Builders of made-to-order robot cells need a six-axis robot arm with a hot-wire foam cutter, to set into their own cells behind their own fence and cabinet. The cells carve polystyrene blocks into models and packaging, often in front of visitors. Between foam jobs the same arm carries much heavier tools, so it must be a full industrial arm. Cell builders install it in a day or two and expect to exchange worn units on site.

The maker has machining, turning, sheet-metal, welding and assembly shops. It buys from foundries, forges, moulders, extruders, heat treaters, platers and drive suppliers.

| Target | Value |
|---|---|
| Volume | 100 a year |
| Build cost, without cabinet | €35,000 |
| Payload | 60 kg, centred 150 mm in front of the tool flange and 100 mm off its axis |
| Reach, base's vertical axis to wrist's tilting axis | at least 1,800 mm |
| Speed | main axes 90°/s, wrist axes 220°/s |
| Turning | whole circle round the base; tool without end |
| Repeatability | 0.2 mm |
| Foam | 400 mm cube, cut corner to corner across a face, 0.9 to 1.3 m above the floor |
| Snagged foam | arm is warned before the wire breaks |
| Mass | at most 1,100 kg |
| Tool flange | ISO 9409-1-100-6-M8 |
| Supplies from the cabinet | 400 V drives, 24 V, isolated 6 V and 10 A for the wire (300 °C), air at 2 bar |
| Floor | concrete, anchors allowed |
| Wrist sealing | IP54, against foam dust and splashes |
| End stops | to ISO 10218-1: stop the loaded, stretched arm at full speed |

## Design

**What moves, the foam or the wire**

The arm could carry the wire round a fixed block. Then the block's support hides one side, and the heating leads cross the wrist, so the tool can't turn without end. I let the arm hold the block and fix the wire in a bow. No cable then passes the wrist.

**What 60 kg asks of the shoulder**

The links are 850 and 820 mm long, with the shoulder 350 mm out from the vertical axis and the forearm 145 mm above the elbow. Reach is 350 + 850 + √(820² + 145²) = 2,033 mm.

I estimate the link arm at 85 kg, the forearm at 105 kg and the wrist at 45 kg. At the required 1,800 mm the shoulder holds 9.81 × (60 × 1.77 + 45 × 1.45 + 105 × 0.85 + 85 × 0.37) = 2,870 N m, with the forearm's centre of mass near the elbow. Fully stretched it holds about 3,110 N m.

The shoulder reducer is rated at 3,100 N m and peaks at 7,800. The 27 N m motor gives 27 × 185 = 5,000 N m before losses, so the reducer sets the limit. A spring counterbalance would relieve it, but it would add cost, and on the estimated masses the required reach just does without. Full payload at full stretch lies slightly over the continuous rating, so the reducer's maker must allow it or the controller must bar it.

At the elbow, 9.81 × (60 × 1.15 + 45 × 0.83) = 1,040 N m stands against 1,550. At the wrist, the load's centre is √(320² + 100²) = 335 mm from the tilting axis: 589 N × 0.335 m = 197 N m, about 210 with the hand's own weight. Axes 4 and 5 are rated at 265 and 245 N m. Axis 6 sees 59 N m of 165.

**Reducers**

One arcminute of play is 0.6 mm at 2 m, so plain planetary boxes are out. All six axes get bought cycloidal units with their own main bearings. The one under the column allows an 11,000 N m tilting moment. The stretched arm's weight gives about 4,200; an emergency stop adds to that, and is still to be worked out.

**Keeping motors out of the wrist**

A wrist motor weighs 7.9 kg. Moving three of them from behind the elbow to the wrist adds about 230 N m at the shoulder, which uses up the whole 3,100, and their leads would have to pass axis 4. They stay behind the elbow and partly balance the forearm.

Three nested shafts run through the forearm: tubes of 48 × 5 and 33 × 5 and a 19 mm bar, with 2.5 and 2 mm of air between them. Over a 640 mm span the bar whirls at about 5,600 rpm. It runs at 322/6 × 59 = 3,170.

The outer tube drives axis 4. The other two pass through mitre gears and toothed belts to reducers in the hand. Because the reduction comes last, each belt of axis 5 carries only 245/80 = 3 N m. The mitre gears are bought, hardened and ground.

**A full circle with a real stop**

Axis 1 turns ±185°, and a fixed stop can't allow more than one turn. A dog under the column therefore drags a block along a channel in the base, 20° each way, up to a buffer.

The stretched, loaded arm has about 750 kg m². At 128°/s that is ½ × 750 × 2.23² = 1.9 kJ. The motor's rotor holds about 0.6 more. If the drive still pushes with 7,800 N m at 0.2 m, that is 39 kN, or 2.2 kJ over a buffer's 56 mm. An end stop shouldn't lean on the builder's cabinet to trip the drive, so a buffer has to take all 4.7 kJ; (1.9 + 0.6)/0.056 + 39 = 84 kN would only just do. A steel cup of 40 × 2.5 mm, estimated to fold at 80 kN, would fall 0.2 kJ short. Each buffer is therefore a cup of 40 × 3 mm. The force grows about as the wall's thickness to the power of 1.5, so this one should fold at 80 × 1.2^1.5 = 105 kN, which takes 5.9 kJ. It needs a crush test, in which it must reach 100 kN. The dog meets the block further in than the cup does, so its nose takes 105 × 200/159 = 132 kN. The dog, its dowels and the reducer's main bearings must be checked for that force. The cup is renewed after a crash.

The shoulder and elbow stop on polyurethane buffers as drawn, the tilting axis on a pin in a curved groove.

**Iron below, aluminium above**

At 100 a year, weldments need long fixturing and stress relief for hollow, curved shapes, and metal moulds don't pay back. Sand castings with cores give the hollows cheaply. They ask for 1.5° of draft and 3 mm of stock on machined faces.

Base and column are ductile iron. Link arm, forearm, wrist body and tilting housing are A356. I estimate these at 90 kg together. In iron they would be about 240 kg and take the product past 1,100 kg.

Aluminium needs help under the shoulder's twelve M16 output screws. At 90 kN each, a bare head presses with 90,000/212 = 425 MPa. A steel ring of 156 × 212 × 10 mm brings that down to about 80 MPa.

**A wire that stays tight when hot**

A cube's face diagonal is 566 mm. The clear span between the wire's ceramic eyes is 711 mm as drawn and 687 mm with the wire taut, at 1,100 mm above the floor.

The tungsten wire is 0.5 mm thick and about 1.2 m long. At 300 °C in still air it takes 7 A at 0.77 Ω, or 5.4 V and 38 W. Heating lengthens it by 1,230 × 4.5 × 10⁻⁶ × 280 = 1.5 mm, while a 50 N pull stretches it by only 0.8 mm. In a rigid frame it would go slack.

So the two uprights are the spring: aluminium prongs 10 mm thick, each drawn in 12 mm before the wire is clamped. Expansion then costs about 6% of the tension. The prongs carry the heating current. Acetal corner blocks insulate them, and they bear on brass inserts so that their screws clamp metal only.

An unloaded arm beside each prong holds a distance sensor. The gap is 3.5 mm at rest and 7.7 mm with the wire taut. The sensor's 15 mm range ends at 50 × 11.5/4.2 = 137 N in the wire, or 700 MPa from the pull alone. Bending over the rollers adds a strain of 0.25/22 = 1.1%, so the breaking load must be found there before the warning is set.

The bow stands on an 80 mm octagonal aluminium extrusion with rows of holes, which also take cable ties. Air at 2 bar passes a 1 mm orifice and cools each wire roller, leaving away from the cut.

**Holding foam**

Clamping jaws would stand in the wire's way and dent the block. Eight slanted needles in four hand-drawn sliders hold it from one face. The gripper unscrews at the standard flange when a heavier tool goes on.

**Stand**

A 30 mm steel plate rests on three anchored feet and a centre support. The product's weight over the vertical axis resists tipping with 975 × 9.81 × 0.246 = 2,350 N m about the line through the two nearest feet, less than the arm's 4,200, so the anchors are essential. Turned spacers are faced to suit the floor.

**Cables**

Motor and resolver cables share a hose that rolls in a loop inside the drum as axis 1 turns. A smaller hose takes those of axes 3 to 6 on through the hollow link arm to the elbow. The cable set lies in saddles with snap-on caps, so it can be changed in one piece once its power contacts are out of their insert.

**Assembly and exchange**

The base and column go down first, then link arm and forearm. The nested shafts are built on the bench and slide in from behind. The wrist is also a bench unit and plugs on to two splines, so it can later be exchanged with its oil in. At first assembly the oil goes in once the tool flange has closed the hand. The wrist's ring of twenty screws lies partly under the casting, so some need a flat ratchet. I accept that for a short wrist. Bow and gripper come last.

**Check against the brief**

The model below doesn't yet have the crush cups for shoulder and elbow. They hold up its release, and so do the checks of axis 1's dog, dowels and main bearings, of the wrist's stop pin, of the floor anchors and of the shoulder's load.

- Payload: not yet shown at 1,800 mm, as 2,870 of 3,100 N m leaves only 7% on estimated masses. These must be worked out from the model; if they come out heavier, the shoulder may need the counterbalance. At 2,033 mm it is slightly over the continuous rating.
- Reach: met, 2,033 mm.
- Speed: met; the slowest axes give 102 and 245°/s, with no motor above 3,650 of its 4,500 rpm.
- Turning: met, 370° at the base and endless at the tool.
- Repeatability: to be tested.
- Foam: met, 687 mm span at 1,100 mm height with the wire taut.
- Snag warning: to be tested.
- Mass: about 975 kg estimated; to be tested on the scales.
- Tool flange: met. The six M8 threads on 100 mm, the 63 mm recess, the pin and the 125 mm rim follow the standard. With a rim of 120 mm, tools could centre only in the recess. The wider rim costs next to nothing, as the flange is 130 mm wide behind it.
- Supplies: met in still air, 5.4 V and 7 A for the wire; the 0.6 V left over allows 4 mm² leads of about 9 m each way, but then none is left for the heat that the foam takes. Lead size and cutting speed must be matched to that before release. The motors take 400 V, the brakes 24 V and the tips air at 2 bar. Holding 300 °C in the cut is to be tested.
- Floor: nine M16 anchors, not yet shown to hold. Their pull and shear must be calculated for emergency stops and for axis 1's crash, 105 × 0.2 = 21 kN m.
- Wrist sealing: lip seals, gaskets and plugs are in place; to be tested.
- End stops: missed at the shoulder and the elbow, and not yet proven at axis 1 and the wrist. With the drive still pushing, axis 1 brings 1.9 + 0.6 + 2.2 = 4.7 kJ to a crush cup that should take 5.9, but its dog, dowels and main bearings are still to be checked for 132 kN. The stretched, loaded arm brings about ½ × 480 × 1.78² = 760 J to the shoulder's buffer and ½ × 120 × 2.23² = 300 J to the elbow's. Each has only 24 cm³ of polyurethane, too little for either. The stops must also take the rotors' energy, about 0.5 and 0.4 kJ, the arm's weight and the drives' push. Polyurethane for all that would be too bulky beside the link arm, so both joints need steel crush cups, worked out together with the lugs that carry them. The wrist's stop pin has no buffer, and the load alone brings it ½ × 60 × 0.335² × 4.28² = 62 J; pin, groove and reducer must be sized for that, the rotor and the drive's push. The crush cups and the wrist's stop pin are to be tested.
- Volume: the processes suit 100 a year, and no part that we make needs a metal mould; the shops' hours are still to be added up.
- Installation in a day or two, and exchange on site: to be tried on the first cell.
- Cost: not costed; quotes and hours must be set against the €35,000 before release. Sand castings, bought drives, a stock-type boom and no counterbalance serve it.

design.py (build123d, millimetres) builds the pieces and their assembly, and ends with product, the parts list, where each made piece names the folder of its shop programs. Its other words: bodies: what moves as one, the first standing still; joins: how the copies of a body hold; joints: a tree, each at 0 in the pose drawn; stops: copies that meet at the end of a range; couples: gears, screws, belts and cables; followers: pushed along until they touch; springs: their two ends; order: each copy with the way it comes from, and how far; show: about six seconds of the product at work; stands: false if it is held, hung or bolted down; mounted: what a wall, door or bench holds; pushed: stays until it is moved on; yearly: how many are made in a year; spec: the ratings, loads, sizes and flows of such a product; drives: what moves each axis; tools: tool points with their payload; harnesses: wires and cables with their ends, holds and runs, cut to length. Part 1 of 6:

FILE: design.py
"""Six-axis arm of the 60 kg class on a three-lobed stand, with a needle gripper and a fixed hot-wire bow."""
import math
from dataclasses import dataclass, replace
from functools import cache

from build123d import *


# ---------------------------------------------------------------- Axes
BASE_Z = 120
A2_OUT, A2_UP = 350, 815
LINK_LENGTH = 850
A4_OFFSET, FOREARM_LENGTH = 145, 820
FLANGE_X = 170
POSE = {"A1": 12, "A2": -97.5, "A3": 112, "A4": -31.5, "A5": 54, "A6": -16}
LIMITS = {"A1": (-185, 185), "A2": (-135, 35), "A3": (-120, 158), "A5": (-119, 119)}  # no cable goes to the gripper, so A4 and A6 turn without end
OVERRUN = 3  # the stops lie this many degrees past the range
RATIO = {"A1": 159, "A2": 185, "A3": 171, "A4": -69, "A5": 80, "A6": 59}  # A5 turns its reducer's case, which gives one less than the unit's 81

# Each link's frame has x forward and y to the arm's left; the tool's z leaves the flange.
BASE = Pos(0, 0, BASE_Z) * Rot(0, 0, 180)
COLUMN = BASE * Rot(0, 0, POSE["A1"])
LINK = COLUMN * Pos(A2_OUT, 0, A2_UP) * Rot(0, POSE["A2"] + 90, 0)
ARM = LINK * Pos(0, 0, LINK_LENGTH) * Rot(0, POSE["A3"] - 90, 0)
WRIST = ARM * Pos(FOREARM_LENGTH, 0, A4_OFFSET) * Rot(POSE["A4"], 0, 0)
HAND = WRIST * Rot(0, POSE["A5"], 0)
TOOL = HAND * Rot(POSE["A6"], 0, 0) * Plane((FLANGE_X, 0, 0), x_dir=(0, 0, 1), z_dir=(1, 0, 0)).location

# ---------------------------------------------------------------- Shop practice
PITCH = {3: 0.5, 4: 0.7, 5: 0.8, 6: 1, 8: 1.25, 10: 1.5, 12: 1.75, 16: 2, 20: 2.5}
CLEARANCE = {3: 3.4, 4: 4.5, 5: 5.5, 6: 6.6, 8: 9, 10: 11, 12: 13.5, 16: 17.5, 20: 22}
CAP_HEAD = {3: 5.5, 4: 7, 5: 8.5, 6: 10, 8: 13, 10: 16, 12: 18, 16: 24, 20: 30}
COUNTERBORE = {4: 8, 5: 10, 6: 11, 8: 15, 10: 18, 12: 20, 16: 26, 20: 33}
HEX_KEY = {3: 2.5, 4: 3, 5: 4, 6: 5, 8: 6, 10: 8, 12: 10, 16: 14, 20: 17}
SPANNER = {3: 5.5, 4: 7, 6: 10, 8: 13, 10: 16, 12: 18, 16: 24, 20: 30}
SHAFT_FIT = 0.01  # k5: seats stand this much over size
PRESS = 0.02    # pressed hubs, bearing seats (N7) and key seats (P9) are this much under size
PILOT, LARGE_PILOT = 0.04, 0.1  # spigots stand this much under their bores
LEAD_IN, SEAL_LEAD_ANGLE = 0.5, 30
STOCK = 3       # on cast faces that are machined
DRAFT = 1.5

X, Y, Z = Vector(1, 0, 0), Vector(0, 1, 0), Vector(0, 0, 1)
WAY = {"x": X, "y": Y, "z": Z}
CUT, KEEP = Mode.SUBTRACT, Mode.INTERSECT


# ---------------------------------------------------------------- Sketches and features
def at(point, z=Z, x=None):
    """A place whose z points along z."""
    z = Vector(z).normalized()
    if x is None:
        x = Z if abs(z.X) > 0.99 else X - z * z.X
    return Plane(Vector(point), x_dir=x, z_dir=z).location


def polar(r, angle, centre=(0, 0)):
    return centre[0] + r * math.cos(math.radians(angle)), centre[1] + r * math.sin(math.radians(angle))


def ring(d, count, z=0, first=0, way=Z):
    """Places on a pitch circle."""
    return [at((*polar(d / 2, first + 360 * k / count), z), way) for k in range(count)]


def both_sides(half):
    """A closed outline from its half at positive second coordinate."""
    return half + [(p[0], -p[1], *p[2:]) for p in reversed(half) if p[1]]


def both_ends(half):
    """A closed outline from its half at positive first coordinate."""
    return half + [(-p[0], *p[1:]) for p in reversed(half) if p[0]]


def three_fold(lobe, first=0):
    return [(*polar(math.hypot(p[0], p[1]), math.degrees(math.atan2(p[1], p[0])) + first + turn), *p[2:]) for turn in (0, 120, 240) for p in lobe]


def level(axis, value):
    """The sketch plane across an axis. Its coordinates are y z, x z or x y."""
    return {"x": Plane.YZ.offset(value), "y": Plane.XZ.offset(-value), "z": Plane.XY.offset(value)}[axis]


def outline(points):
    """A polygon. A third number rounds that corner."""
    if not isinstance(points, list):
        return points
    face = Face(Wire.make_polygon([p[:2] for p in points]))
    for p in points:
        if len(p) > 2 and p[2]:
            face = face.fillet_2d(p[2], [face.vertices().sort_by_distance((*p[:2], 0))[0]])
    return face


def corners(u0, u1, v0, v1, r=0):
    return [(u0, v0, r), (u1, v0, r), (u1, v1, r), (u0, v1, r)]


def band(circles):
    """The outline of a band drawn round circles (u, v, r), which are listed anticlockwise. One with a negative radius presses on it from outside."""
    normals = [math.degrees(math.atan2(b[1] - a[1], b[0] - a[0]) - math.acos((a[2] - b[2]) / math.dist(a[:2], b[:2])))
               for a, b in zip(circles, circles[1:] + circles[:1])]
    edges = []
    for k, (c, after) in enumerate(zip(circles, circles[1:] + circles[:1])):
        start, turn = normals[k - 1], (normals[k] - normals[k - 1]) % math.copysign(360, c[2])
        edges.append(Edge.make_three_point_arc(*(polar(c[2], start + turn * f, c) for f in (0, 0.5, 1))))
        edges.append(Edge.make_line(polar(c[2], normals[k], c), polar(after[2], normals[k], after)))
    return Face(Wire(edges))


def rounded(u0, u1, v0, v1, r):
    return band([(u0 + r, v0 + r, r), (u1 - r, v0 + r, r), (u1 - r, v1 - r, r), (u0 + r, v1 - r, r)])


def circle(d, centre=(0, 0)):
    return Pos(*centre) * Face(Wire.make_circle(d / 2))


def sector(inner, outer, half, middle=0):
    """A piece of a ring, half an angle to each side of its middle."""
    arcs = [Edge.make_three_point_arc(*(polar(r, middle + way * a) for a in (-half, 0, half))) for r, way in ((outer, 1), (inner, -1))]
    return Face(Wire([arcs[0], Edge.make_line(arcs[0] @ 1, arcs[1] @ 0), arcs[1], Edge.make_line(arcs[1] @ 1, arcs[0] @ 0)]))


def polygon(flats, sides):
    return [polar(flats / 2 / math.cos(math.pi / sides), (k + 0.5) * 360 / sides + 90) for k in range(sides)]


def prism(axis, sketch, start, end, mode=Mode.ADD, taper=0):
    """Extrudes a sketch, or a list of corners, along an axis."""
    return extrude(level(axis, start) * outline(sketch), amount=end - start, dir=WAY[axis], taper=taper, mode=mode)


def rod(axis, d, start, end, centre=(0, 0), mode=Mode.ADD):
    return prism(axis, circle(d, centre), start, end, mode)


def turned(profile, place=Location(), mode=Mode.ADD):
    """Revolves a profile of (diameter, z) about the z of a place."""
    return revolve(place * (Plane.XZ * outline([(p[0] / 2, *p[1:]) for p in profile])), Axis(place), mode=mode)


def lofted(axis, sections, mode=Mode.ADD, ruled=False):
    """Lofts through (position, sketch) along an axis."""
    return loft([level(axis, value) * sketch for value, sketch in sections], ruled=ruled, mode=mode)


def arc_groove(axis, r, half, width, start, end):
    """Cuts a groove with round ends, half an angle to each side of the negative first coordinate."""
    with BuildSketch(mode=Mode.PRIVATE) as groove:
        SlotArc(Edge.make_three_point_arc(*(polar(r, 180 + a) for a in (-half, 0, half))), width)
    return prism(axis, groove.sketch, start, end, CUT)


def blend(body, radius, *points):
    """Rounds the edges that lie nearest to the points."""
    fillet([body.edges().sort_by_distance(p)[0] for p in points], radius)


@dataclass
class Cut:
    """A machined feature. It starts at place and goes down its z by depth.
    kind: drill, ream, tap, sink (countersink), seat (flat floor), bore (a seat that fits) or pocket (of any outline)."""
    kind: str
    place: Location
    size: object
    depth: float
    blind: bool = False
    cored: float = 0    # what is open already, across
    above: float = 0    # stock over the mouth
    lead: float = 0     # length of the slope that leads an O-ring in

    def profile(self):
        d, deep = self.size, self.depth
        if self.kind == "sink":
            return [(0, 0), (d, 0), (0, -d / 2)]
        steps = [(0, self.above), (d, self.above), (d, -deep)]
        if self.kind in ("bore", "ream"):
            steps[1:2] = [(d + 2 * (self.lead * math.tan(math.radians(SEAL_LEAD_ANGLE)) or LEAD_IN), 0), (d, -(self.lead or LEAD_IN))]
        if self.kind == "tap" and self.blind:
            d, deep = d - PITCH[d], deep + 2 * PITCH[d]
            steps += [(d, -self.depth), (d, -deep)]
        return steps + [(0, -deep - (d / 2 * math.tan(math.radians(20)) if self.blind else 0))]

    def solid(self):
        if self.kind == "pocket":
            return self.place * Solid.extrude(Pos(0, 0, self.above) * outline(self.size), -Z * (self.depth + self.above))
        return self.place * Solid.revolve(Plane.XZ * outline([(d / 2, z) for d, z in self.profile()]), 360, Axis.Z)


def machine(cuts):
    """Takes the features away, seats first and holes after them."""
    for c in cuts:
        if c.kind == "pocket" or c.size > 40:
            add(c.solid(), mode=CUT, clean=False)
    for kinds in (("seat", "bore", "sink"), ("drill", "ream"), ("tap",)):
        if tools := [c.solid() for c in cuts if c.kind in kinds and c.size <= 40]:
            add(tools, mode=CUT, clean=False)


@dataclass
class Screws:
    """A pattern of screws. A place is the face that the head bears on; grip is what they pass before the thread."""
    d: float
    length: float
    grip: float
    places: list
    standard: str = "ISO4762"
    sunk: float = 0
    washer: float = 0

    def within(self, frame):
        return [frame * p for p in self.places]

    def clear(self, frame=Location(), depth=None):
        cuts = []
        for p in self.within(frame):
            cuts.append(Cut("drill", p * Pos(0, 0, -self.washer), CLEARANCE[self.d], depth or self.grip - self.washer))
            if self.sunk:
                cuts.append(Cut("seat", p * Pos(0, 0, self.sunk), COUNTERBORE[self.d], self.sunk))
            if self.standard == "ISO10642":
                cuts.append(Cut("sink", p, 2.24 * self.d, 1.12 * self.d))
        return cuts

    def tapped(self, frame=Location(), through=0):
        depth = through or math.ceil(self.length - self.grip + 1.5 * PITCH[self.d])
        return [Cut("tap", p * Pos(0, 0, -self.grip), self.d, depth, blind=not through) for p in self.within(frame)]


def threads(cuts):
    return [{"male": False, "d": c.size, "pitch": PITCH[c.size], "from": c.place.position, "to": (c.place * Pos(0, 0, -c.depth)).position}
            for c in cuts if c.kind == "tap"]


def stud(d, start, end, pitch=None):
    return [{"male": True, "d": d, "pitch": pitch or PITCH[d], "from": (0, 0, start), "to": (0, 0, end)}]


# ---------------------------------------------------------------- Standard parts
BEARINGS = {"6001": (12, 28, 8), "6005": (25, 47, 12), "6901": (12, 24, 6), "6906": (30, 47, 9), "6909": (45, 68, 12), "6911": (55, 80, 13)}
SEALS = {"Shaft seal": (52, 72, 10), "Tube seal": (32, 42, 7), "Inner seal": (15, 24, 5), "Sleeve seal": (28, 40, 7), "Cross seal": (12, 19, 5), "Hand seal": (55, 68, 8)}
CIRCLIPS = {24: (25.2, 1.2), 28: (29.4, 1.2), 47: (49.5, 1.75)}  # DIN 472: groove and thickness for each bore
CIRCLIP_PLAY = 0.1
NEEDLE_BEARING = (12.06, 16, 10)
KEY_WIDTH, KEY_LENGTH, KEY_SEAT, KEY_WAY = 4, 12, 2.4, 1.8  # DIN 6885
BUFFER_D, BUFFER_HEIGHT, BUFFER_STUD = 34, 26, 12


@cache
def make_screw(standard, d, length):
    head = {"ISO4762": [(d, 0), (CAP_HEAD[d], 0), (CAP_HEAD[d], 0.9 * d), (CAP_HEAD[d] - 0.18 * d, d)],
            "ISO7380": [(d, 0), (1.75 * d, 0), (1.75 * d, 0.08 * d), (1.5 * d, 0.42 * d, 0.4 * d), (0.75 * d, 0.55 * d)],
            "ISO10642": [(d, -0.62 * d), (2.24 * d, 0)],
            "ISO4017": [(d, 0)]}[standard]
    top = head[-1][1]
    with BuildPart() as screw:
        turned([(0, -length), (d - 0.8, -length), (d, 0.4 - length), *head, (0, top)])
        if standard == "ISO4017":
            prism("z", polygon(SPANNER[d], 6), 0, 0.625 * d)
        else:
            prism("z", polygon(HEX_KEY[d] if standard == "ISO4762" else 0.6 * d, 6), top - 0.45 * d, top, CUT)
    return screw.part


@cache
def make_nut(d, flats, height):
    with BuildPart() as nut:
        prism("z", polygon(flats, 6), 0, height)
        rod("z", d, 0, height, mode=CUT)
    return nut.part


@cache
def make_washer(bore, outside, thickness):
    with BuildPart() as washer:
        turned([(bore, 0), (outside, 0), (outside, thickness), (bore, thickness)])
    return washer.part


@cache
def make_pin(d, start, end):
    with BuildPart() as pin:
        rod("z", d, start, end)
        chamfer(pin.edges().filter_by(GeomType.CIRCLE), d / 10)
    return pin.part


def make_inner_ring(name):
    bore, outside, width = BEARINGS[name]
    return make_washer(bore, bore + 0.32 * (outside - bore), width)


def make_outer_ring(name):
    bore, outside, width = BEARINGS[name]
    return make_washer(bore + 0.32 * (outside - bore) + 0.06, outside, width)


def make_needle_bearing():
    bore, outside, width = NEEDLE_BEARING
    return make_washer(bore, outside + 2 * PRESS, width)


@cache
def make_seal(name):
    """A radial shaft seal with its back on z = 0; the oil is at +z."""
    bore, outside, width = SEALS[name]
    span = outside - bore
    with BuildPart() as seal:
        turned([(bore + 0.1 * span, 0), (outside + 0.2, 0), (outside + 0.2, width), (outside - span / 4, width), (outside - span / 4, 0.3 * width), (bore + 0.3 * span, 0.3 * width),
                (bore + 0.3 * span, 0.8 * width), (bore - 0.4, 0.7 * width)])
    return seal.part


@cache
def make_circlip(bore):
    """Its lugs are left off"""
    groove, thick = CIRCLIPS[bore]
    with BuildPart() as clip:
        prism("z", sector(0.42 * groove, groove / 2, 162), 0, thick)
    return clip.part


def circlip_groove(bore, face, way=1):
    """The points of a profile that runs down a bore, for a groove to one side of the face that the clip holds."""
    groove, thick = CIRCLIPS[round(bore)]
    low, high = sorted((face, face + way * (thick + CIRCLIP_PLAY)))
    return [(bore, high), (groove, high), (groove, low), (bore, low)]


def make_diamond_pin(d, shank, length, tight):
    """Its head is relieved toward the round pin that it works with."""
    with BuildPart() as pin:
        add(make_pin(d, 0, length))
        rod("z", d + tight, 2, shank)
        prism("z", circle(d + 1) - outline(both_sides([(0.75 * d, 0), (0, d / 3), (-0.75 * d, 0)])), shank, length, CUT)
    return pin.part


@cache
def make_key():
    """Lies along z, its underside on x = 0."""
    with BuildPart() as key:
        with BuildSketch(Plane.YZ):
            SlotOverall(KEY_LENGTH, KEY_WIDTH, rotation=90)
        extrude(amount=KEY_WIDTH)
    return key.part


def key_place(d, z):
    return Pos(d / 2 - KEY_SEAT, 0, z)


def key_seat(d, z):
    half = (KEY_WIDTH - PRESS) / 2
    return Cut("pocket", at((d / 2, 0, z), X, Z), corners(-KEY_LENGTH / 2 - 0.1, KEY_LENGTH / 2 + 0.1, -half, half, 1.9), KEY_SEAT, above=0.5)


def keyway(d, start, end, width=KEY_WIDTH, depth=KEY_WAY):
    prism("z", corners(0, d / 2 + depth, -width / 2, width / 2), start, end, CUT)


@cache
def make_o_ring(bore, cord):
    with BuildPart() as seal:
        Torus((bore + cord) / 2, cord / 2)
    return seal.part


@cache
def make_buffer():
    with BuildPart() as buffer:
        turned([(0, -BUFFER_STUD), (8, -BUFFER_STUD), (8, 0), (BUFFER_D, 0), (BUFFER_D, BUFFER_HEIGHT, 4), (0, BUFFER_HEIGHT)])
    return buffer.part


@cache
def make_oil_plug():
    with BuildPart() as plug:
        turned([(0, -8), (12, -8), (12, 0), (18, 0), (18, 3, 1), (0, 3)])
        prism("z", polygon(6, 6), -3, 3, CUT)
    return plug.part


# A spring holds each gauge pin up, clear of the next link. The mastering probe is screwed on in place of the cap and presses the pin down,
# which dips into a notch of that link at the axis's reference. All six pins end flush with their cartridges, and have the same stroke
GAUGE_D, GAUGE_COLLAR, GAUGE_TOP, GAUGE_NOSE, FEELER_D = 18, 6, 16, 6.2, 4
SHORT_REACH, LONG_REACH = 18, 36  # from the cartridge's seat to the notch's mouth
GAUGE_GAP, NOSE_GAP, NOTCH_D, FEELER_TIP = 2, 8, 8, 1
GAUGE_STROKE = GAUGE_GAP + (NOTCH_D - FEELER_TIP) / 2
PROBE_THREAD, GAUGE_THREAD = (12, GAUGE_COLLAR + 3, GAUGE_TOP), (8, -2.5, -10)
GAUGE_ROOM_D, GAUGE_FLOOR = 6.5, 2
GAUGE_SPRING = {"wire": 0.4, "outer": 5.6, "active_coils": 10, "free_length": 15, "fitted_length": 12}  # 0.5 N at rest, 1.4 N in the notch
GAUGE_CLIP = (2.3, 6, 0.6)  # DIN 6799: groove, outside, thickness
SPRING_TOP = GAUGE_FLOOR + GAUGE_SPRING["fitted_length"]


def gauge_profile(reach, bore=FEELER_D):
    (probe, neck, _), (stud_d, start, end), nose = PROBE_THREAD, GAUGE_THREAD, NOSE_GAP - reach
    return [(bore, nose), *[(GAUGE_NOSE, z) for z in sorted({nose, end})], (stud_d, end + 0.9), (stud_d, start), (GAUGE_NOSE, start), (GAUGE_NOSE, 0), (GAUGE_D, 0), (GAUGE_D, GAUGE_COLLAR),
            (9.6, GAUGE_COLLAR), (9.6, neck), (probe, neck), (probe, GAUGE_TOP - 1.2), (9.6, GAUGE_TOP), (GAUGE_ROOM_D, GAUGE_TOP), (GAUGE_ROOM_D, GAUGE_FLOOR), (bore, GAUGE_FLOOR)]


def gauge_guide(reach):
    return Cut("ream", at((0, 0, NOSE_GAP - reach), -Z), FEELER_D, GAUGE_FLOOR + reach - NOSE_GAP)


def gauge_cartridge(reach):
    with BuildPart() as gauge:
        turned(gauge_profile(reach))
        machine([gauge_guide(reach)])
    return gauge.part


@cache
def make_gauge_cartridge():
    return gauge_cartridge(SHORT_REACH)


@cache
def make_long_gauge_cartridge():
    return gauge_cartridge(LONG_REACH)


def gauge_clips(reach):
    """The undersides of the clip that stops the pin under the cartridge's nose, and of the one that the spring bears on."""
    return NOSE_GAP - reach - GAUGE_CLIP[2], SPRING_TOP


def gauge_pin_profile(reach):
    d, tip, (groove, _, thick), (stop, seat) = FEELER_D - PRESS, GAUGE_GAP - reach, GAUGE_CLIP, gauge_clips(reach)
    width = thick + CIRCLIP_PLAY
    grooves = [p for z in (stop, seat - CIRCLIP_PLAY) for p in ((d, z), (groove, z), (groove, z + width), (d, z + width))]
    return [(0, tip), (FEELER_TIP, tip), (d, tip + (d - FEELER_TIP) / 2), *grooves, (d, GAUGE_TOP - 0.3), (d - 0.6, GAUGE_TOP), (0, GAUGE_TOP)]


def gauge_pin(reach):
    with BuildPart() as pin:
        turned(gauge_pin_profile(reach))
    return pin.part


@cache
def make_gauge_pin():
    return gauge_pin(SHORT_REACH)


@cache
def make_long_gauge_pin():
    return gauge_pin(LONG_REACH)


def make_gauge_spring():
    return make_washer(GAUGE_SPRING["outer"] - 2 * GAUGE_SPRING["wire"], GAUGE_SPRING["outer"], GAUGE_SPRING["fitted_length"])


@cache
def make_gauge_clip():
    groove, outside, thick = GAUGE_CLIP
    with BuildPart() as clip:
        add(make_washer(*GAUGE_CLIP))
        prism("z", corners(0, outside, -0.4 * groove, 0.4 * groove), 0, thick, CUT)
    return clip.part


@cache
def make_gauge_cap():
    with BuildPart() as cap:
        turned([(12, GAUGE_COLLAR), (GAUGE_D, GAUGE_COLLAR), (GAUGE_D, GAUGE_TOP + 2, 1), (0, GAUGE_TOP + 2), (0, GAUGE_TOP + 0.6), (12, GAUGE_TOP + 0.6)])
    return cap.part


def notch(place):
    return [Cut("drill", place, 3, 3.5, blind=True), Cut("sink", place, NOTCH_D, NOTCH_D / 2)]


def spot_face(place, d, above):
    return Cut("seat", place * Pos(0, 0, above), d, above)


def gauge_hole(place, through):
    return [spot_face(place, 20, STOCK), Cut("tap", place, 8, through)]


def oil_way(place, depth):
    return [Cut("tap", place, 12, 18, blind=True), Cut("drill", place, 8, depth, blind=True)]


def buffer_hole(place):
    return Cut("tap", place, 8, BUFFER_STUD + 2, blind=True)


# ---------------------------------------------------------------- Servo motors
@dataclass(frozen=True)
class Motor:
    """The flange face is z = 0, the shaft points to +z and the sockets stand on +y."""
    square: float
    body: float
    cover: float
    flange: float
    pilot: float
    bolt_circle: float
    bolt: float
    shaft: float
    shaft_length: float
    key: float
    swivel: tuple  # of the two angled sockets, from +x toward the shaft
    seams: tuple
    tap: int = 0   # in the shaft's end, DIN 332 DR

    def screws(self, length, through=0):
        return Screws(self.bolt, length, self.flange + through, ring(self.bolt_circle, 4, -self.flange, 45, -Z))

    def socket(self, which):
        """The mouth of the power or resolver socket."""
        up, z = (self.square / 2 + 26, 0.3 * self.square - self.body) if which == "power" else (0.42 * self.square + 26, -self.body - self.cover / 2)
        return Pos(0, up, z) * Rot(0, 90 - self.swivel[which == "resolver"], 0) * Pos(0, 0, 28)


SPIGOT = 3
MAIN_MOTOR = Motor(192, 192, 60, 18, 180, 215, 12, 32, 58, 10, (180, 180), (123,), 12)
ELBOW_MOTOR = Motor(192, 138, 60, 18, 180, 215, 12, 32, 58, 10, (0, 0), (69,), 12)
WRIST_MOTOR = Motor(126, 152, 40, 14, 110, 130, 8, 24, 50, 8, (75, 55), (36, 64, 107))
# The draw bolt holds the input gear on the motor's shaft. A bonded seal under its head keeps the oil out of the gear's bore
DRAW_SEAL, GEAR_WEB = (12.7, 19, 1.5), 16
DRAW_BOLT = Screws(MAIN_MOTOR.tap, 40, GEAR_WEB + DRAW_SEAL[2], [Pos(0, 0, MAIN_MOTOR.shaft_length + GEAR_WEB + DRAW_SEAL[2])], washer=DRAW_SEAL[2])


def rotor_size(m):
    return 0.55 * m.square


@cache
def make_motor_stator(m):
    half, bolt, back = m.square / 2, m.bolt_circle / 2 / math.sqrt(2), -m.body - m.cover
    flute, lid, lid_flat = bolt - 1.5 * m.bolt, 0.42 * m.square, 0.22 * m.square
    quarter = [(half, flute, 3), (flute, flute, m.bolt), (flute, half, 3)]
    fluted = [(*polar(math.hypot(u, v), math.degrees(math.atan2(v, u)) + turn), r) for turn in (0, 90, 180, 270) for u, v, r in quarter]
    with BuildPart() as stator:
        prism("z", corners(-half, half, -half, half, 0.13 * m.square), -m.flange, 0)
        rod("z", m.pilot - LARGE_PILOT, 0, SPIGOT)
        prism("z", fluted, -m.body, -m.flange)
        # Resolver cover, with the cap over the hand-crank square
        lofted("z", [(z, outline(both_sides([(lid * f, lid_flat * f, 6), (lid_flat * f, lid * f, 6), (-lid_flat * f, lid * f, 6), (-lid * f, lid_flat * f, 6)])))
                     for z, f in ((back, 0.86), (back + 0.2 * m.cover, 0.98), (-m.body, 1))], ruled=True)
        turned([(0, back), (0.21 * m.square, back), (0.21 * m.square, back - 0.22 * m.cover, 2), (0, back - 0.22 * m.cover)])
        prism("z", corners(-0.06 * m.square, 0.06 * m.square, -1, 1), back - 0.22 * m.cover, back - 0.22 * m.cover + 2, CUT)
        # Heads of the screws of end shield and cover
        for turn in (45, 135, 225, 315):
            for r, d, top in ((m.bolt_circle / 2 - 1.4 * m.bolt, m.bolt, -m.body - m.bolt), (0.44 * m.square, 0.7 * m.bolt, back + 0.15 * m.cover)):
                rod("z", d, top, 4 - m.body, polar(r, turn))
                prism("z", Pos(*polar(r, turn)) * outline(polygon(d / 2, 6)), top - 5, top + 3, CUT)
        # Joints of the stator with its end shields, and of the brake
        seam = outline(corners(-half - 1, half + 1, -half - 1, half + 1)) - outline(corners(1 - half, half - 1, 1 - half, half - 1))
        for z in m.seams:
            prism("z", seam, -z, 1 - z, CUT)
        # Terminal cover with its four screws, and the seam of the resolver cover's end plate
        prism("y", corners(-0.2 * m.square, 0.2 * m.square, 4 - m.body, 0.45 * m.square - m.body, 5), half - 2, half + 8)
        for u, z, _ in corners(5 - 0.2 * m.square, 0.2 * m.square - 5, 9 - m.body, 0.45 * m.square - 5 - m.body):
            rod("y", 7, half + 8, half + 11, (u, z))
            prism("y", Pos(u, z) * outline(polygon(3, 6)), half + 9, half + 11, CUT)
        prism("z", outline(polygon(1.6 * lid, 8)) - outline(polygon(1.6 * lid - 2, 8)), back, back + 1, CUT)
        for which in ("power", "resolver"):
            _, up, z = m.socket(which).position
            turned([(0, -28), (26, -28), (26, 15, 6), (0, 15)], at((0, up, z), Y))
            turned([(0, -28), (23, -28), (23, 0), (0, 0)], m.socket(which))
        # Rooms of rotor, brake and resolver, with a bearing at each end of the rotor
        room, journal = rotor_size(m) + 1.6, m.shaft + 6.06
        turned([(0, 3), (journal, 3), (journal, -24), (room, -24), (room, 46 - m.body), (journal, 46 - m.body), (journal, 32 - m.body),
                (0.6 * m.square, 32 - m.body), (0.6 * m.square, 2 - m.body), (52, 2 - m.body), (52, -m.body - 24), (0, -m.body - 24)], mode=CUT)
        machine(m.screws(0).clear())
    return stator.part


@cache
def make_motor_rotor(m):
    journal = m.shaft + 6
    with BuildPart() as rotor:
        turned([(0, m.shaft_length), (m.shaft - 2, m.shaft_length), (m.shaft + SHAFT_FIT, m.shaft_length - 1), (m.shaft + SHAFT_FIT, 3), (journal, 3),
                (journal, -24.1), (rotor_size(m), -24.1), (rotor_size(m), 46.1 - m.body), (journal, 46.1 - m.body), (journal, -m.body - 22), (0, -m.body - 22)])
        prism("x", corners(-m.key / 2, m.key / 2, 14, m.shaft_length - 6, m.key / 2 - 0.5), 0, m.shaft / 2 + 3)
        machine(DRAW_BOLT.tapped() if m.tap else [])
    return rotor.part


@cache
def make_motor_brake(m):
    with BuildPart() as brake:
        turned([(m.shaft + 7, 2 - m.body), (0.6 * m.square, 2 - m.body), (0.6 * m.square, 32 - m.body), (m.shaft + 7, 32 - m.body)])
    return brake.part


@cache
def make_motor_resolver(m):
    with BuildPart() as resolver:
        turned([(m.shaft + 7, -m.body - 24), (52, -m.body - 24), (52, 2 - m.body), (m.shaft + 7, 2 - m.body)])
    return resolver.part


# ---------------------------------------------------------------- Cycloidal reducers of axes 1 to 3
@dataclass(frozen=True)
class Reducer:
    """The case seats on z = 0, and the output looks to +z."""
    pilot: float
    pilot_depth: float
    flange: float
    case_bolts: int
    output: float
    output_circle: float
    output_bolt: float
    output_bolt_length: float
    pressure_ring: tuple = (0, 0, 0)  # bore, outside and thickness of the steel ring under the output screws' heads
    drained: bool = False
    dowels: tuple = ()  # angles of the pin holes in the case's flange

    @property
    def case_screws(self):
        return Screws(10, 40, CASE_FLANGE, ring(self.pilot + 20, self.case_bolts, CASE_FLANGE, 180 / self.case_bolts))

    @property
    def dowel_places(self):
        return [Rot(0, 0, a) * Pos(self.pilot / 2 + 10, 0, 0) for a in self.dowels]

    @property
    def output_screws(self):
        grip = HUB_FLOOR + self.pressure_ring[2]
        return Screws(self.output_bolt, self.output_bolt_length, grip, ring(self.output_circle, 12, OUTPUT_FACE + grip, 15))

    @property
    def drain(self):
        return Pos(0, -self.output_circle / 2, OUTPUT_FACE)

    @property
    def output_holes(self):
        return self.output_screws.tapped() + ([Cut("drill", self.drain, 8, OUTPUT_FACE + self.pilot_depth)] if self.drained else [])

    def seat(self, place, motor, gap):
        """What is machined in the link that carries case and motor."""
        face = place * Pos(0, 0, -gap)
        behind = face * Rot(180, 0, 0)
        return [Cut("seat", place * Pos(0, 0, STOCK), self.flange + 16, STOCK, cored=self.pilot - 8),
                Cut("bore", place, self.pilot, self.pilot_depth + 2, cored=self.pilot - 12, lead=3),
                *self.case_screws.tapped(place),
                Cut("seat", behind * Pos(0, 0, STOCK), MOTOR_FACE, STOCK, cored=TUNNEL - 4),
                Cut("bore", behind, motor.pilot, 4, cored=TUNNEL - 4),
                Cut("bore", behind * Pos(0, 0, -4), SEALS["Shaft seal"][1], 16, cored=TUNNEL - 4),
                *motor.screws(MAIN_MOTOR_BOLT).tapped(face)]

    def register(self, place, cored):
        """What is machined in the link that the output turns, on the reducer's side."""
        mouth = place * at((0, 0, OUTPUT_FACE - REGISTER), -Z)
        return [Cut("seat", mouth * Pos(0, 0, STOCK), self.pilot + 14, STOCK, cored=cored), Cut("bore", mouth, self.output, REGISTER, cored=cored),
                *[Cut("drill", p * at((0, 0, -self.output_screws.grip), -Z), CLEARANCE[self.output_bolt], HUB_FLOOR + STOCK) for p in self.output_screws.within(place)]]


CASE_FLANGE, CASE_END, OUTPUT_FACE, REGISTER, HUB_FLOOR = 22, 61, 69, 4, 22
MOTOR_FACE, TUNNEL, MAIN_MOTOR_BOLT = 256, 62, 35
O_RING_CORD, O_RING_Z = 3, -12
DOWEL_D, DOWEL_LENGTH = 12, 36  # pressed into the case's flange
BASE_REDUCER = Reducer(284, 65, 325, 24, 253, 186, 16, 45, drained=True, dowels=(-30, 30))  # its bearings allow a tilting moment of 11000 N m
SHOULDER_REDUCER = Reducer(284, 45, 325, 24, 245, 186, 16, 55, (156, 212, 10))
ELBOW_REDUCER = Reducer(240, 40, 280, 20, 204, 146, 12, 50, (120, 167, 10))


@cache
def make_reducer_case(g):
    groove, race = g.pilot - 1.6 * O_RING_CORD, g.output
    with BuildPart() as case:
        turned([(race, -g.pilot_depth), (g.pilot - 2, -g.pilot_depth), (g.pilot - LARGE_PILOT, 1 - g.pilot_depth), (g.pilot - LARGE_PILOT, O_RING_Z - 2), (groove, O_RING_Z - 2),
                (groove, O_RING_Z + 2), (g.pilot - LARGE_PILOT, O_RING_Z + 2), (g.pilot - LARGE_PILOT, 0), (g.flange, 0), (g.flange, CASE_FLANGE), (g.pilot, CASE_FLANGE),
                (g.pilot, CASE_END), (race, CASE_END), (race, 30.03), (race + 16, 30.03), (race + 16, -14.03), (race, -14.03)])
        machine(g.case_screws.clear() + [Cut("ream", p * Pos(0, 0, CASE_FLANGE), DOWEL_D - PRESS, CASE_FLANGE) for p in g.dowel_places])
    return case.part


@cache
def make_reducer_output(g):
    """Carrier with cranks and discs, between its two angular-contact bearings."""
    d = g.output - LARGE_PILOT
    with BuildPart() as output:
        turned([(41, 2 - g.pilot_depth), (d, 2 - g.pilot_depth), (d, -14), (d + 16, -14), (d + 16, 30), (d, 30), (d, OUTPUT_FACE - 1), (d - 2, OUTPUT_FACE),
                (0, OUTPUT_FACE), (0, OUTPUT_FACE - 12), (41, OUTPUT_FACE - 12)])
        machine(g.output_holes)
    return output.part


@cache
def make_input_gear(gap):
    """Comes loose with its reducer. It slides on to the motor's shaft at the bench, and goes in with the motor."""
    m, land = MAIN_MOTOR, SEALS["Shaft seal"][0]
    floor, bore, way_in, hole = m.shaft_length - gap, m.shaft + PRESS + SHAFT_FIT, COUNTERBORE[m.tap], m.tap + 0.5
    with BuildPart() as gear:
        turned([(bore, 5 - gap), (land - 2, 5 - gap), (land, 7 - gap), (land, 66 - gap), (36, 86 - gap), (36, 25), (40, 27), (40, 54), (way_in, 54),
                (way_in, floor + GEAR_WEB), (hole, floor + GEAR_WEB), (hole, floor), (bore, floor)])
        keyway(m.shaft, 3 - gap, floor - 2, m.key, 3.3)
    return gear.part


def pressure_ring_holes(g):
    return [Cut("drill", p, CLEARANCE[g.output_bolt], g.pressure_ring[2]) for p in g.output_screws.within(Pos(0, 0, -OUTPUT_FACE - HUB_FLOOR))]


def pressure_ring(g):
    """Spreads the screws' force over the cast aluminium"""
    with BuildPart() as plate:
        add(make_washer(*g.pressure_ring))
        machine(pressure_ring_holes(g))
    return plate.part


def make_shoulder_ring():
    return pressure_ring(SHOULDER_REDUCER)


def make_elbow_ring():
    return pressure_ring(ELBOW_REDUCER)


# ---------------------------------------------------------------- Base
A1_SEAT_Z, JOINT_Y, MAIN_GAP, ELBOW_GAP = 400, -125, 189, 205
A1_SEAT = at((0, 0, A1_SEAT_Z), -Z)
PEDESTAL_TOP = A1_SEAT_Z - OUTPUT_FACE + REGISTER
PEDESTAL_D, PEDESTAL_FOOT_D, PEDESTAL_WALL, PEDESTAL_HOLE, BASE_RECESS = 270, 300, 22, 140, 460
BASE_HEIGHT, BASE_EDGE, BASE_D, BOLT_SEAT = 48, 30, 556, 30
BASE_LOBE = [(225, -140), (312, -95, 20), (333, -58, 20), (333, 58, 20), (312, 95, 20), (225, 140)]
PEDESTAL_UNDER = PEDESTAL_TOP - REGISTER - HUB_FLOOR - STOCK
BASE_HOLLOW = [(0, -STOCK), (BASE_RECESS + 6, -STOCK), (BASE_RECESS, 22, 8), (PEDESTAL_FOOT_D - 2 * PEDESTAL_WALL + 4, 22, 20),
               (PEDESTAL_D - 2 * PEDESTAL_WALL, PEDESTAL_UNDER, 5), (PEDESTAL_HOLE + 2, PEDESTAL_UNDER), (PEDESTAL_HOLE, PEDESTAL_TOP + STOCK), (0, PEDESTAL_TOP + STOCK)]
BASE_BOLT_R, BASE_BOLT_HALF = 298, 38
DRUM_SHEET, DRUM_D, DRUM_TOP, DRUM_SPIGOT = 2, 534, 340, 22
DRUM_SEAM = 135
DRUM_ANGLES = {"front": (0, -38, 128), "rear": (142, 225, 308)}
BOX_HALF, BOX_FRONT, BOX_BACK, BOX_TOP, BOX_SHEET = 120, 243, 410, 310, 3
BASE_BOLTS = Screws(20, 55, BOLT_SEAT + 3, [Rot(0, 0, turn) * Pos(BASE_BOLT_R, side * BASE_BOLT_HALF, BOLT_SEAT + 3) for turn in (0, 120, 240) for side in (-1, 1)],
                    "ISO4017", washer=3)
BASE_PINS = [Rot(0, 0, turn) * Pos(BASE_BOLT_R - 50, 0, 0) for turn in (0, 120)]
DRUM_SCREWS = Screws(6, 12, DRUM_SHEET, [Rot(0, 0, a) * at((DRUM_D / 2, 0, BASE_HEIGHT + 11), X) for side in DRUM_ANGLES.values() for a in side], "ISO7380")
BOX_SCREWS = Screws(8, 20, 2 * BOX_SHEET, [Pos(-x, side * (BOX_HALF + 17), BASE_HEIGHT + 2 * BOX_SHEET) for x in (270, 305) for side in (-1, 1)])
EARTH_WASHER = (8.4, 15, 0.8)
EARTH_GRIP = BOX_SHEET + EARTH_WASHER[2]
EARTH_SCREW = Screws(8, 16, EARTH_GRIP, [Pos(-295, -85, BASE_HEIGHT + EARTH_GRIP)], "ISO4017", washer=EARTH_WASHER[2])  # on a bare spot of the box's floor
LOOP_R, HOLDER_UP, HOLDER_PITCH = 208, 32, 76
LARGE_HOSE, SMALL_HOSE = 42, 29  # bores; outside they are a third larger
BASE_HOLDER = Rot(0, 0, 135) * at((LOOP_R, 0, BASE_HEIGHT), Z, -Y)
HOLDER_SCREWS = Screws(6, 20, 10, [Pos(0, side * HOLDER_PITCH / 2, 10) for side in (-1, 1)])
HOLDER_PAD = corners(-18, 18, -50, 50, 8)
# The oil of A1 leaves through the reducer's output and the pedestal's floor, to a plug behind the front shell
A1_DRAIN, A1_DRAIN_RING = at((0, PEDESTAL_D / 2 + 1, PEDESTAL_TOP - 15), Y), (9, 2)
A1_DRAIN_MOUTH = A1_SEAT * BASE_REDUCER.drain * Rot(180, 0, 0)
# Trailing stop of A1: a dog, dowelled under the column, drags a block along a covered channel in the pedestal's shelf, up to a buffer at each end.
# Nose and buffer meet the block at one height. Arcs are half angles
DRAG_INNER, DRAG_OUTER, DRAG_PLAY, DRAG_FLOOR, DRAG_FOOT, DRAG_Z = 145, 230, 0.3, 302, 12, 339
DRAG_ARC, DRAG_FOOT_ARC, NOSE_ARC, DOG_ARC, SHELF_ARC, KEEPER_ARC = 6, 13, 6, 42, 64, 54
DOG_R, DOG_THICK, DOG_SEAT, DOG_PLAY, NOSE_HEIGHT = 173, 26, 15, 0.2, 25
SHELF_R, SHELF_TOP, SHELF_UNDER, SHELF_ROOT, KERB_TOP, END_WALL, KEEPER_R, KEEPER_THICK = 254, 364, 284, 255, 323, 34, 180, 10
DRAG_TOP, DRAG_STEP = SHELF_TOP - 0.5, A1_SEAT_Z - CASE_FLANGE - DOG_THICK - 2
DRAG_TRAVEL = LIMITS["A1"][1] + OVERRUN + DRAG_ARC + NOSE_ARC - 180
# A buffer is a steel cup that should fold at 105 kN, where the drive can push with 39, and take 5.9 kJ over 56 mm. It is renewed after a crash.
# It leans into the channel's curve, so that the folding starts at the inner edge of its rim
CRUSH_D, CRUSH_WALL, CRUSH_LENGTH, CRUSH_FLOOR, CRUSH_LEAN, CRUSH_STUD = 40, 3, 90, 10, 7, (10, -3, -14)
CRUSH_PROFILE = [(0, CRUSH_STUD[2]), (8, CRUSH_STUD[2]), (CRUSH_STUD[0], CRUSH_STUD[2] + 1), CRUSH_STUD[:2], (7.8, CRUSH_STUD[1]), (7.8, 0), (CRUSH_D - 6, 0), (CRUSH_D, 3), (CRUSH_D, CRUSH_LENGTH),
                 *[(CRUSH_D - 2 * CRUSH_WALL, z) for z in (CRUSH_LENGTH, CRUSH_FLOOR)], (0, CRUSH_FLOOR)]
DRAG_BUFFERS = [Rot(0, 0, 180 + side * (DRAG_TRAVEL + DRAG_ARC)) * Pos(KEEPER_R, 0, DRAG_Z) * Rot(0, 0, side * CRUSH_LEAN) * at((CRUSH_D / 2, side * CRUSH_LENGTH, 0), Y * -side) for side in (-1, 1)]
DRAG_OUTLINE = sector(DRAG_INNER + DRAG_PLAY, DRAG_OUTER - DRAG_PLAY, DRAG_FOOT_ARC, 180)
DRAG_CUTS = [*[Cut("pocket", Rot(0, 0, 180 + side * DRAG_ARC) * Pos(0, 0, DRAG_TOP), corners(DRAG_INNER - 14, DRAG_OUTER + 12, *sorted((0, side * 36)), 11), DRAG_TOP - DRAG_FLOOR - DRAG_FOOT)
               for side in (-1, 1)],
             Cut("pocket", Pos(0, 0, DRAG_TOP), corners(2 - KEEPER_R, 12 - DRAG_INNER, -32, 32, 11), DRAG_TOP - DRAG_STEP)]
KEEPER_OUTLINE = sector(KEEPER_R, SHELF_R, KEEPER_ARC, 180)
KEEPER_SCREWS = Screws(8, 25, KEEPER_THICK, [Pos(*polar((DRAG_OUTER + SHELF_R) / 2, 180 + 14 * (k - 3.5)), SHELF_TOP + KEEPER_THICK) for k in range(8)], "ISO10642")
DOG_OUTLINE = sector(BASE_REDUCER.pilot / 2 + 1.5, DOG_R, DOG_ARC)
A1_CASE_SCREWS = replace(BASE_REDUCER.case_screws, places=BASE_REDUCER.case_screws.places[3:-3])
# Two dowels, shut in by the dog's blind holes, lead the blow into the reducer's case, and stand in for the two case screws that its nose leaves no room for
DOG_SCREWS = Screws(10, 55, CASE_FLANGE + DOG_SEAT, [BASE_REDUCER.case_screws.places[k] * Pos(0, 0, DOG_SEAT) for k in (-3, -2, 1, 2)])
DOG_CUTS = [*[Cut("pocket", Rot(0, 0, side * NOSE_ARC) * Pos(DOG_R, 0, CASE_FLANGE + DOG_THICK + NOSE_HEIGHT), corners(-68, 14, *sorted((0, side * 112)), 11), NOSE_HEIGHT) for side in (-1, 1)],
            *[Cut("pocket", at(p.position + Z * (DOG_THICK - DOG_SEAT), Z, (p.position.X, p.position.Y, 0)), corners(-22, 10, -10, 10, 7), DOG_THICK - DOG_SEAT) for p in DOG_SCREWS.places],
            *DOG_SCREWS.clear(depth=DOG_SEAT),
            *[Cut("ream", p * at((0, 0, CASE_FLANGE), -Z), DOWEL_D + DOG_PLAY, DOWEL_LENGTH - CASE_FLANGE + 1, blind=True) for p in BASE_REDUCER.dowel_places]]


def between_buffers(face, behind=0):
    """What lies of an outline between the seats of the two buffers, or between planes that far behind them."""
    for seat, side in zip(DRAG_BUFFERS, (-1, 1)):
        face -= outline([tuple((seat * Pos(u, 0, -behind - w)).position)[:2] for u, w, _ in corners(-200, 100, 0, 200)][::side])
    return face.face()


def drag_channel(stock=0):
    channel = between_buffers(sector(DRAG_INNER + stock, DRAG_OUTER - stock, SHELF_ARC, 180), -stock)
    return channel.fillet_2d(8.5, channel.vertices())


def base_casting():
    spigot, root = DRUM_D - 2 * DRUM_SHEET, PEDESTAL_D / 2 - 5
    with BuildPart() as shelf:
        section = [(root, KERB_TOP), (KEEPER_R, KERB_TOP, 3), (KEEPER_R, SHELF_TOP + STOCK), (SHELF_R, SHELF_TOP + STOCK), (SHELF_R, SHELF_UNDER, 8), (root, SHELF_ROOT)]
        revolve(Rot(0, 0, 180 - SHELF_ARC) * (Plane.XZ * outline(section)), Axis.Z, 2 * SHELF_ARC)
        prism("z", between_buffers(sector(root - 5, SHELF_R + 5, SHELF_ARC + 5, 180), END_WALL), SHELF_ROOT, SHELF_TOP + STOCK, KEEP)
        prism("z", drag_channel(STOCK), DRAG_FLOOR + STOCK, SHELF_TOP + STOCK, CUT)
    with BuildPart() as base:
        prism("z", three_fold(BASE_LOBE), -STOCK, BASE_HEIGHT, taper=DRAFT)
        prism("z", circle(BASE_D), -STOCK, BASE_HEIGHT, taper=DRAFT)
        turned([(0, -STOCK), (720, -STOCK), (720, BASE_EDGE), (DRUM_D + 6, BASE_HEIGHT), (0, BASE_HEIGHT)], mode=KEEP)
        prism("z", corners(-322, -200, -BOX_HALF - 30, BOX_HALF + 30, 10), -STOCK, BASE_HEIGHT, taper=DRAFT)
        turned([(spigot - 40, BASE_HEIGHT - 5), (spigot, BASE_HEIGHT - 5), (spigot - 1, BASE_HEIGHT + DRUM_SPIGOT, 2), (spigot - 36, BASE_HEIGHT + DRUM_SPIGOT, 4)])
        turned([(0, 20), (PEDESTAL_FOOT_D + 20, 20), (PEDESTAL_FOOT_D + 20, BASE_HEIGHT), (PEDESTAL_FOOT_D, BASE_HEIGHT, 8), (PEDESTAL_D, PEDESTAL_TOP + STOCK), (0, PEDESTAL_TOP + STOCK)])
        add(shelf.part)
        turned(BASE_HOLLOW, mode=CUT)
        extrude(BASE_HOLDER * outline(corners(-24, 24, 0, 70)), DRUM_SPIGOT + 1, dir=Z, taper=-DRAFT, mode=CUT)
    return base.part


BASE_BACK_FACE = Cut("seat", at((0, 0, PEDESTAL_UNDER), -Z), BASE_REDUCER.output_circle + 28, STOCK)

BASE_CUTS = [Cut("seat", at((0, 0, -STOCK), -Z), 712, STOCK, cored=BASE_RECESS),
             *[Cut("ream", p * Rot(180, 0, 0), 12, 18, blind=True) for p in BASE_PINS],
             *BASE_REDUCER.register(A1_SEAT, PEDESTAL_HOLE - 4),
             Cut("seat", A1_DRAIN_MOUTH, 13, 0.75 * A1_DRAIN_RING[1]), Cut("drill", A1_DRAIN_MOUTH, 7, 11, blind=True), *oil_way(A1_DRAIN, 50),
             *[Cut("pocket", Rot(0, 0, turn) * Pos(BASE_BOLT_R, 0, BASE_HEIGHT), corners(-24, 24, -BASE_BOLT_HALF - 24, BASE_BOLT_HALF + 24, 23), BASE_HEIGHT - BOLT_SEAT)
               for turn in (0, 120, 240)],
             Cut("seat", Pos(0, 0, SHELF_TOP + STOCK), 2 * SHELF_R + 6, STOCK, cored=2 * KEEPER_R - 6), Cut("pocket", Pos(0, 0, SHELF_TOP), drag_channel(), SHELF_TOP - DRAG_FLOOR),
             *KEEPER_SCREWS.tapped(), *[Cut("tap", p * at((0, 0, -END_WALL), -Z), CRUSH_STUD[0], END_WALL) for p in DRAG_BUFFERS],
             *BASE_BOLTS.clear(), *BOX_SCREWS.tapped(), *EARTH_SCREW.tapped(), *HOLDER_SCREWS.tapped(BASE_HOLDER), *DRUM_SCREWS.tapped()]


def make_base():
    with BuildPart() as base:
        add(base_casting())
        machine([BASE_BACK_FACE, *BASE_CUTS])
    return base.part


def make_drag_block():
    with BuildPart() as block:
        prism("z", DRAG_OUTLINE, DRAG_FLOOR, DRAG_TOP)
        machine(DRAG_CUTS)
    return block.part


@cache
def make_drag_buffer():
    with BuildPart() as cup:
        turned(CRUSH_PROFILE)
    return cup.part


def make_drag_keeper():
    with BuildPart() as keeper:
        prism("z", KEEPER_OUTLINE, SHELF_TOP, SHELF_TOP + KEEPER_THICK)
        machine(KEEPER_SCREWS.clear())
    return keeper.part


def make_stop_dog():
    with BuildPart() as dog:
        prism("z", DOG_OUTLINE, CASE_FLANGE, CASE_FLANGE + DOG_THICK + NOSE_HEIGHT)
        machine(DOG_CUTS)
    return dog.part


# ---------------------------------------------------------------- Drum: two fixed shells below, two that turn with the column above
DISC_D, DISC_UNDER, DISC_TOP = 624, 503, 517
SKIRT_D, SKIRT_BOTTOM, SKIRT_MIDDLE, SKIRT_HOLE_ANGLE, SKIRT_SCREW_Z = 552, 332, 37, 39, 440
DRUM_WINDOW = (160, 200, BASE_HEIGHT + 26, BOX_TOP - 30)  # angles and heights of the way into the connection box
SKIRT_ANGLES = [SKIRT_MIDDLE + half + side * SKIRT_HOLE_ANGLE for half in (0, 180) for side in (-1, 1)]
SKIRT_SCREWS = Screws(8, 16, DRUM_SHEET, [Rot(0, 0, a) * at((SKIRT_D / 2, 0, SKIRT_SCREW_Z), X) for a in SKIRT_ANGLES], "ISO7380")
SHELL_ARC, SKIRT_LUG_Z = 179.8, (SKIRT_SCREW_Z - 14, DISC_UNDER + 4)


def shell(d, bottom, top, middle, holes, hole_d, hole_z, window=None):
    with BuildPart() as half:
        section = Plane.XZ * outline(corners(d / 2 - DRUM_SHEET, d / 2, bottom, top))
        revolve(Rot(0, 0, middle - SHELL_ARC / 2) * section, Axis.Z, SHELL_ARC)
        if window:
            revolve(Rot(0, 0, window[0]) * (Plane.XZ * outline(corners(d / 2 - 9, d / 2 + 9, *window[2:]))), Axis.Z, window[1] - window[0], mode=CUT)
        machine([Cut("drill", Rot(0, 0, a) * at((d / 2, 0, hole_z), X), hole_d, 2 * DRUM_SHEET) for a in holes])
    return half.part


DRUM_FRONT = (DRUM_D, BASE_HEIGHT, DRUM_TOP, DRUM_SEAM - 90, DRUM_ANGLES["front"], 7, BASE_HEIGHT + 11)
DRUM_REAR = (DRUM_D, BASE_HEIGHT, DRUM_TOP, DRUM_SEAM + 90, DRUM_ANGLES["rear"], 7, BASE_HEIGHT + 11, DRUM_WINDOW)
DRUM_SKIRT = (SKIRT_D, SKIRT_BOTTOM, DISC_UNDER - 1, 0, (-SKIRT_HOLE_ANGLE, SKIRT_HOLE_ANGLE), 9, SKIRT_SCREW_Z)


def make_drum_front():
    return shell(*DRUM_FRONT)


def make_drum_rear():
    return shell(*DRUM_REAR)


@cache
def make_drum_skirt():
    return shell(*DRUM_SKIRT)


# ---------------------------------------------------------------- Rotating column
A2_CENTRE = (A2_OUT, A2_UP)
A2_SEAT = at((A2_OUT, JOINT_Y, A2_UP), -Y)
A2_NEAR = at((A2_OUT, 0, A2_UP), Y)
A2_MOTOR_Y, A1_MOTOR_Z = JOINT_Y + MAIN_GAP, A1_SEAT_Z + MAIN_GAP
COLUMN_WALL, COLUMN_NEAR, COLUMN_BACK, COLUMN_CORNER, RECESS_D, BAY_FRONT = 18, 200, -165, 90, 290, 140
FOOT_COVE, FOOT_BLEND, COVE_END = 28, 6, 152
# Sections across the shoulder axis: y on the axis, slant in plan, barrel radius, front of the foot
COLUMN_ROWS = [(JOINT_Y + 1, 0, 166, 225), (-70, 0, 174, 250), (0, 3, 175, 262), (65, 9, 174, 252), (115, 13, 170, 215), (140, 15, 162, 170), (148, 15, 153, 140)]
COLUMN_ROOM_END = (128, 14, 166, 192)
FORK_LUGS, FORK_LUG_Y, FORK_LUG_Z = (-63, 63), 243, (592, 686)
STOP_R, STOP_Y = 196, -166
A2_STOPS = [(-56, 1), (156, -1)]  # where each buffer's face lies round the axis, and the way it looks
COLUMN_HOLDER = at((30, -212, DISC_TOP + 6), Z, X)
LOOP_HOLDER = Rot(0, 0, 198) * at((LOOP_R + 12, 0, DISC_UNDER - 14), -Z, Y)
A1_GAUGE, A1_EAR = Pos(-300, 130, DISC_UNDER + 6), 12  # in an ear of the disc; at A1 = 0 it stands over the gauge post
A2_MARK = polar(192, 176)  # where the link's cartridge faces the notch in the rear buffer's lug, at A2 = -90
A1_FILLER = Rot(0, 0, -75) * at((MOTOR_FACE / 2 - 2, 0, 545), X)
A2_OIL_Y = JOINT_Y + SHOULDER_REDUCER.pilot_depth + 1
A2_FILLER = Pos(A2_OUT, A2_OIL_Y, A2_UP) * Rot(0, -15, 0) * Pos(0, 0, 175)
GALLERY, GALLERY_D, DRAIN_Y, DRAIN_LENGTH = (324, 688), 40, 4, 130
A2_DRAIN = at((GALLERY[0], DRAIN_Y, GALLERY[1]), (0, -0.15, -1)) * Pos(0, 0, 28)
# The pipe's shoulder stops on the cone of a countersink, clear of the cast face, and squeezes an O-ring in the corner under it
DRAIN_D, DRAIN_SINK, DRAIN_RING = 16, 20, (12, 1.5)
DRAIN_PIPE = A2_DRAIN * Pos(0, 0, (DRAIN_D - DRAIN_SINK) / 2)
LIFTING_EYE = Pos(A2_OUT, 52, A2_UP + 172)  # spot-faced for an eye bolt DIN 580 M20
SWITCH_PAD = at((410, -36, 622), (8, 0, -9), Y)  # on the belly, for a range switch


def stop_place(centre, r, angle, way):
    """The seat of a buffer whose face lies at that angle round a joint."""
    u, v = polar(r, angle, centre)
    du, dv = polar(1, angle + 90 * way)
    return at((u, STOP_Y, v), (du, 0, dv), Y) * Pos(0, 0, -BUFFER_HEIGHT)


A2_BUFFERS = [stop_place(A2_CENTRE, STOP_R, *stop) for stop in A2_STOPS]


def column_body(wall=0):
    """The barrel and the neck that flows from it down to the disc."""
    sections = []
    for y, slant, radius, foot in [*COLUMN_ROWS[:-2], COLUMN_ROOM_END] if wall else COLUMN_ROWS:
        stretch = 1 / math.cos(math.radians(slant))
        circles = [(0, A2_UP, radius - wall), ((-62 - A2_OUT) * stretch, 610, 100 - wall), ((-172 + wall - A2_OUT) * stretch, 480, 20),
                   ((foot - 56 - 1.5 * wall - A2_OUT) * stretch, 480, 20)]
        sections.append(Pos(A2_OUT, y, 0) * Rot(0, 0, -slant) * (Plane.XZ * band(circles)))
    with BuildPart() as body:
        loft(sections)
    return body.part
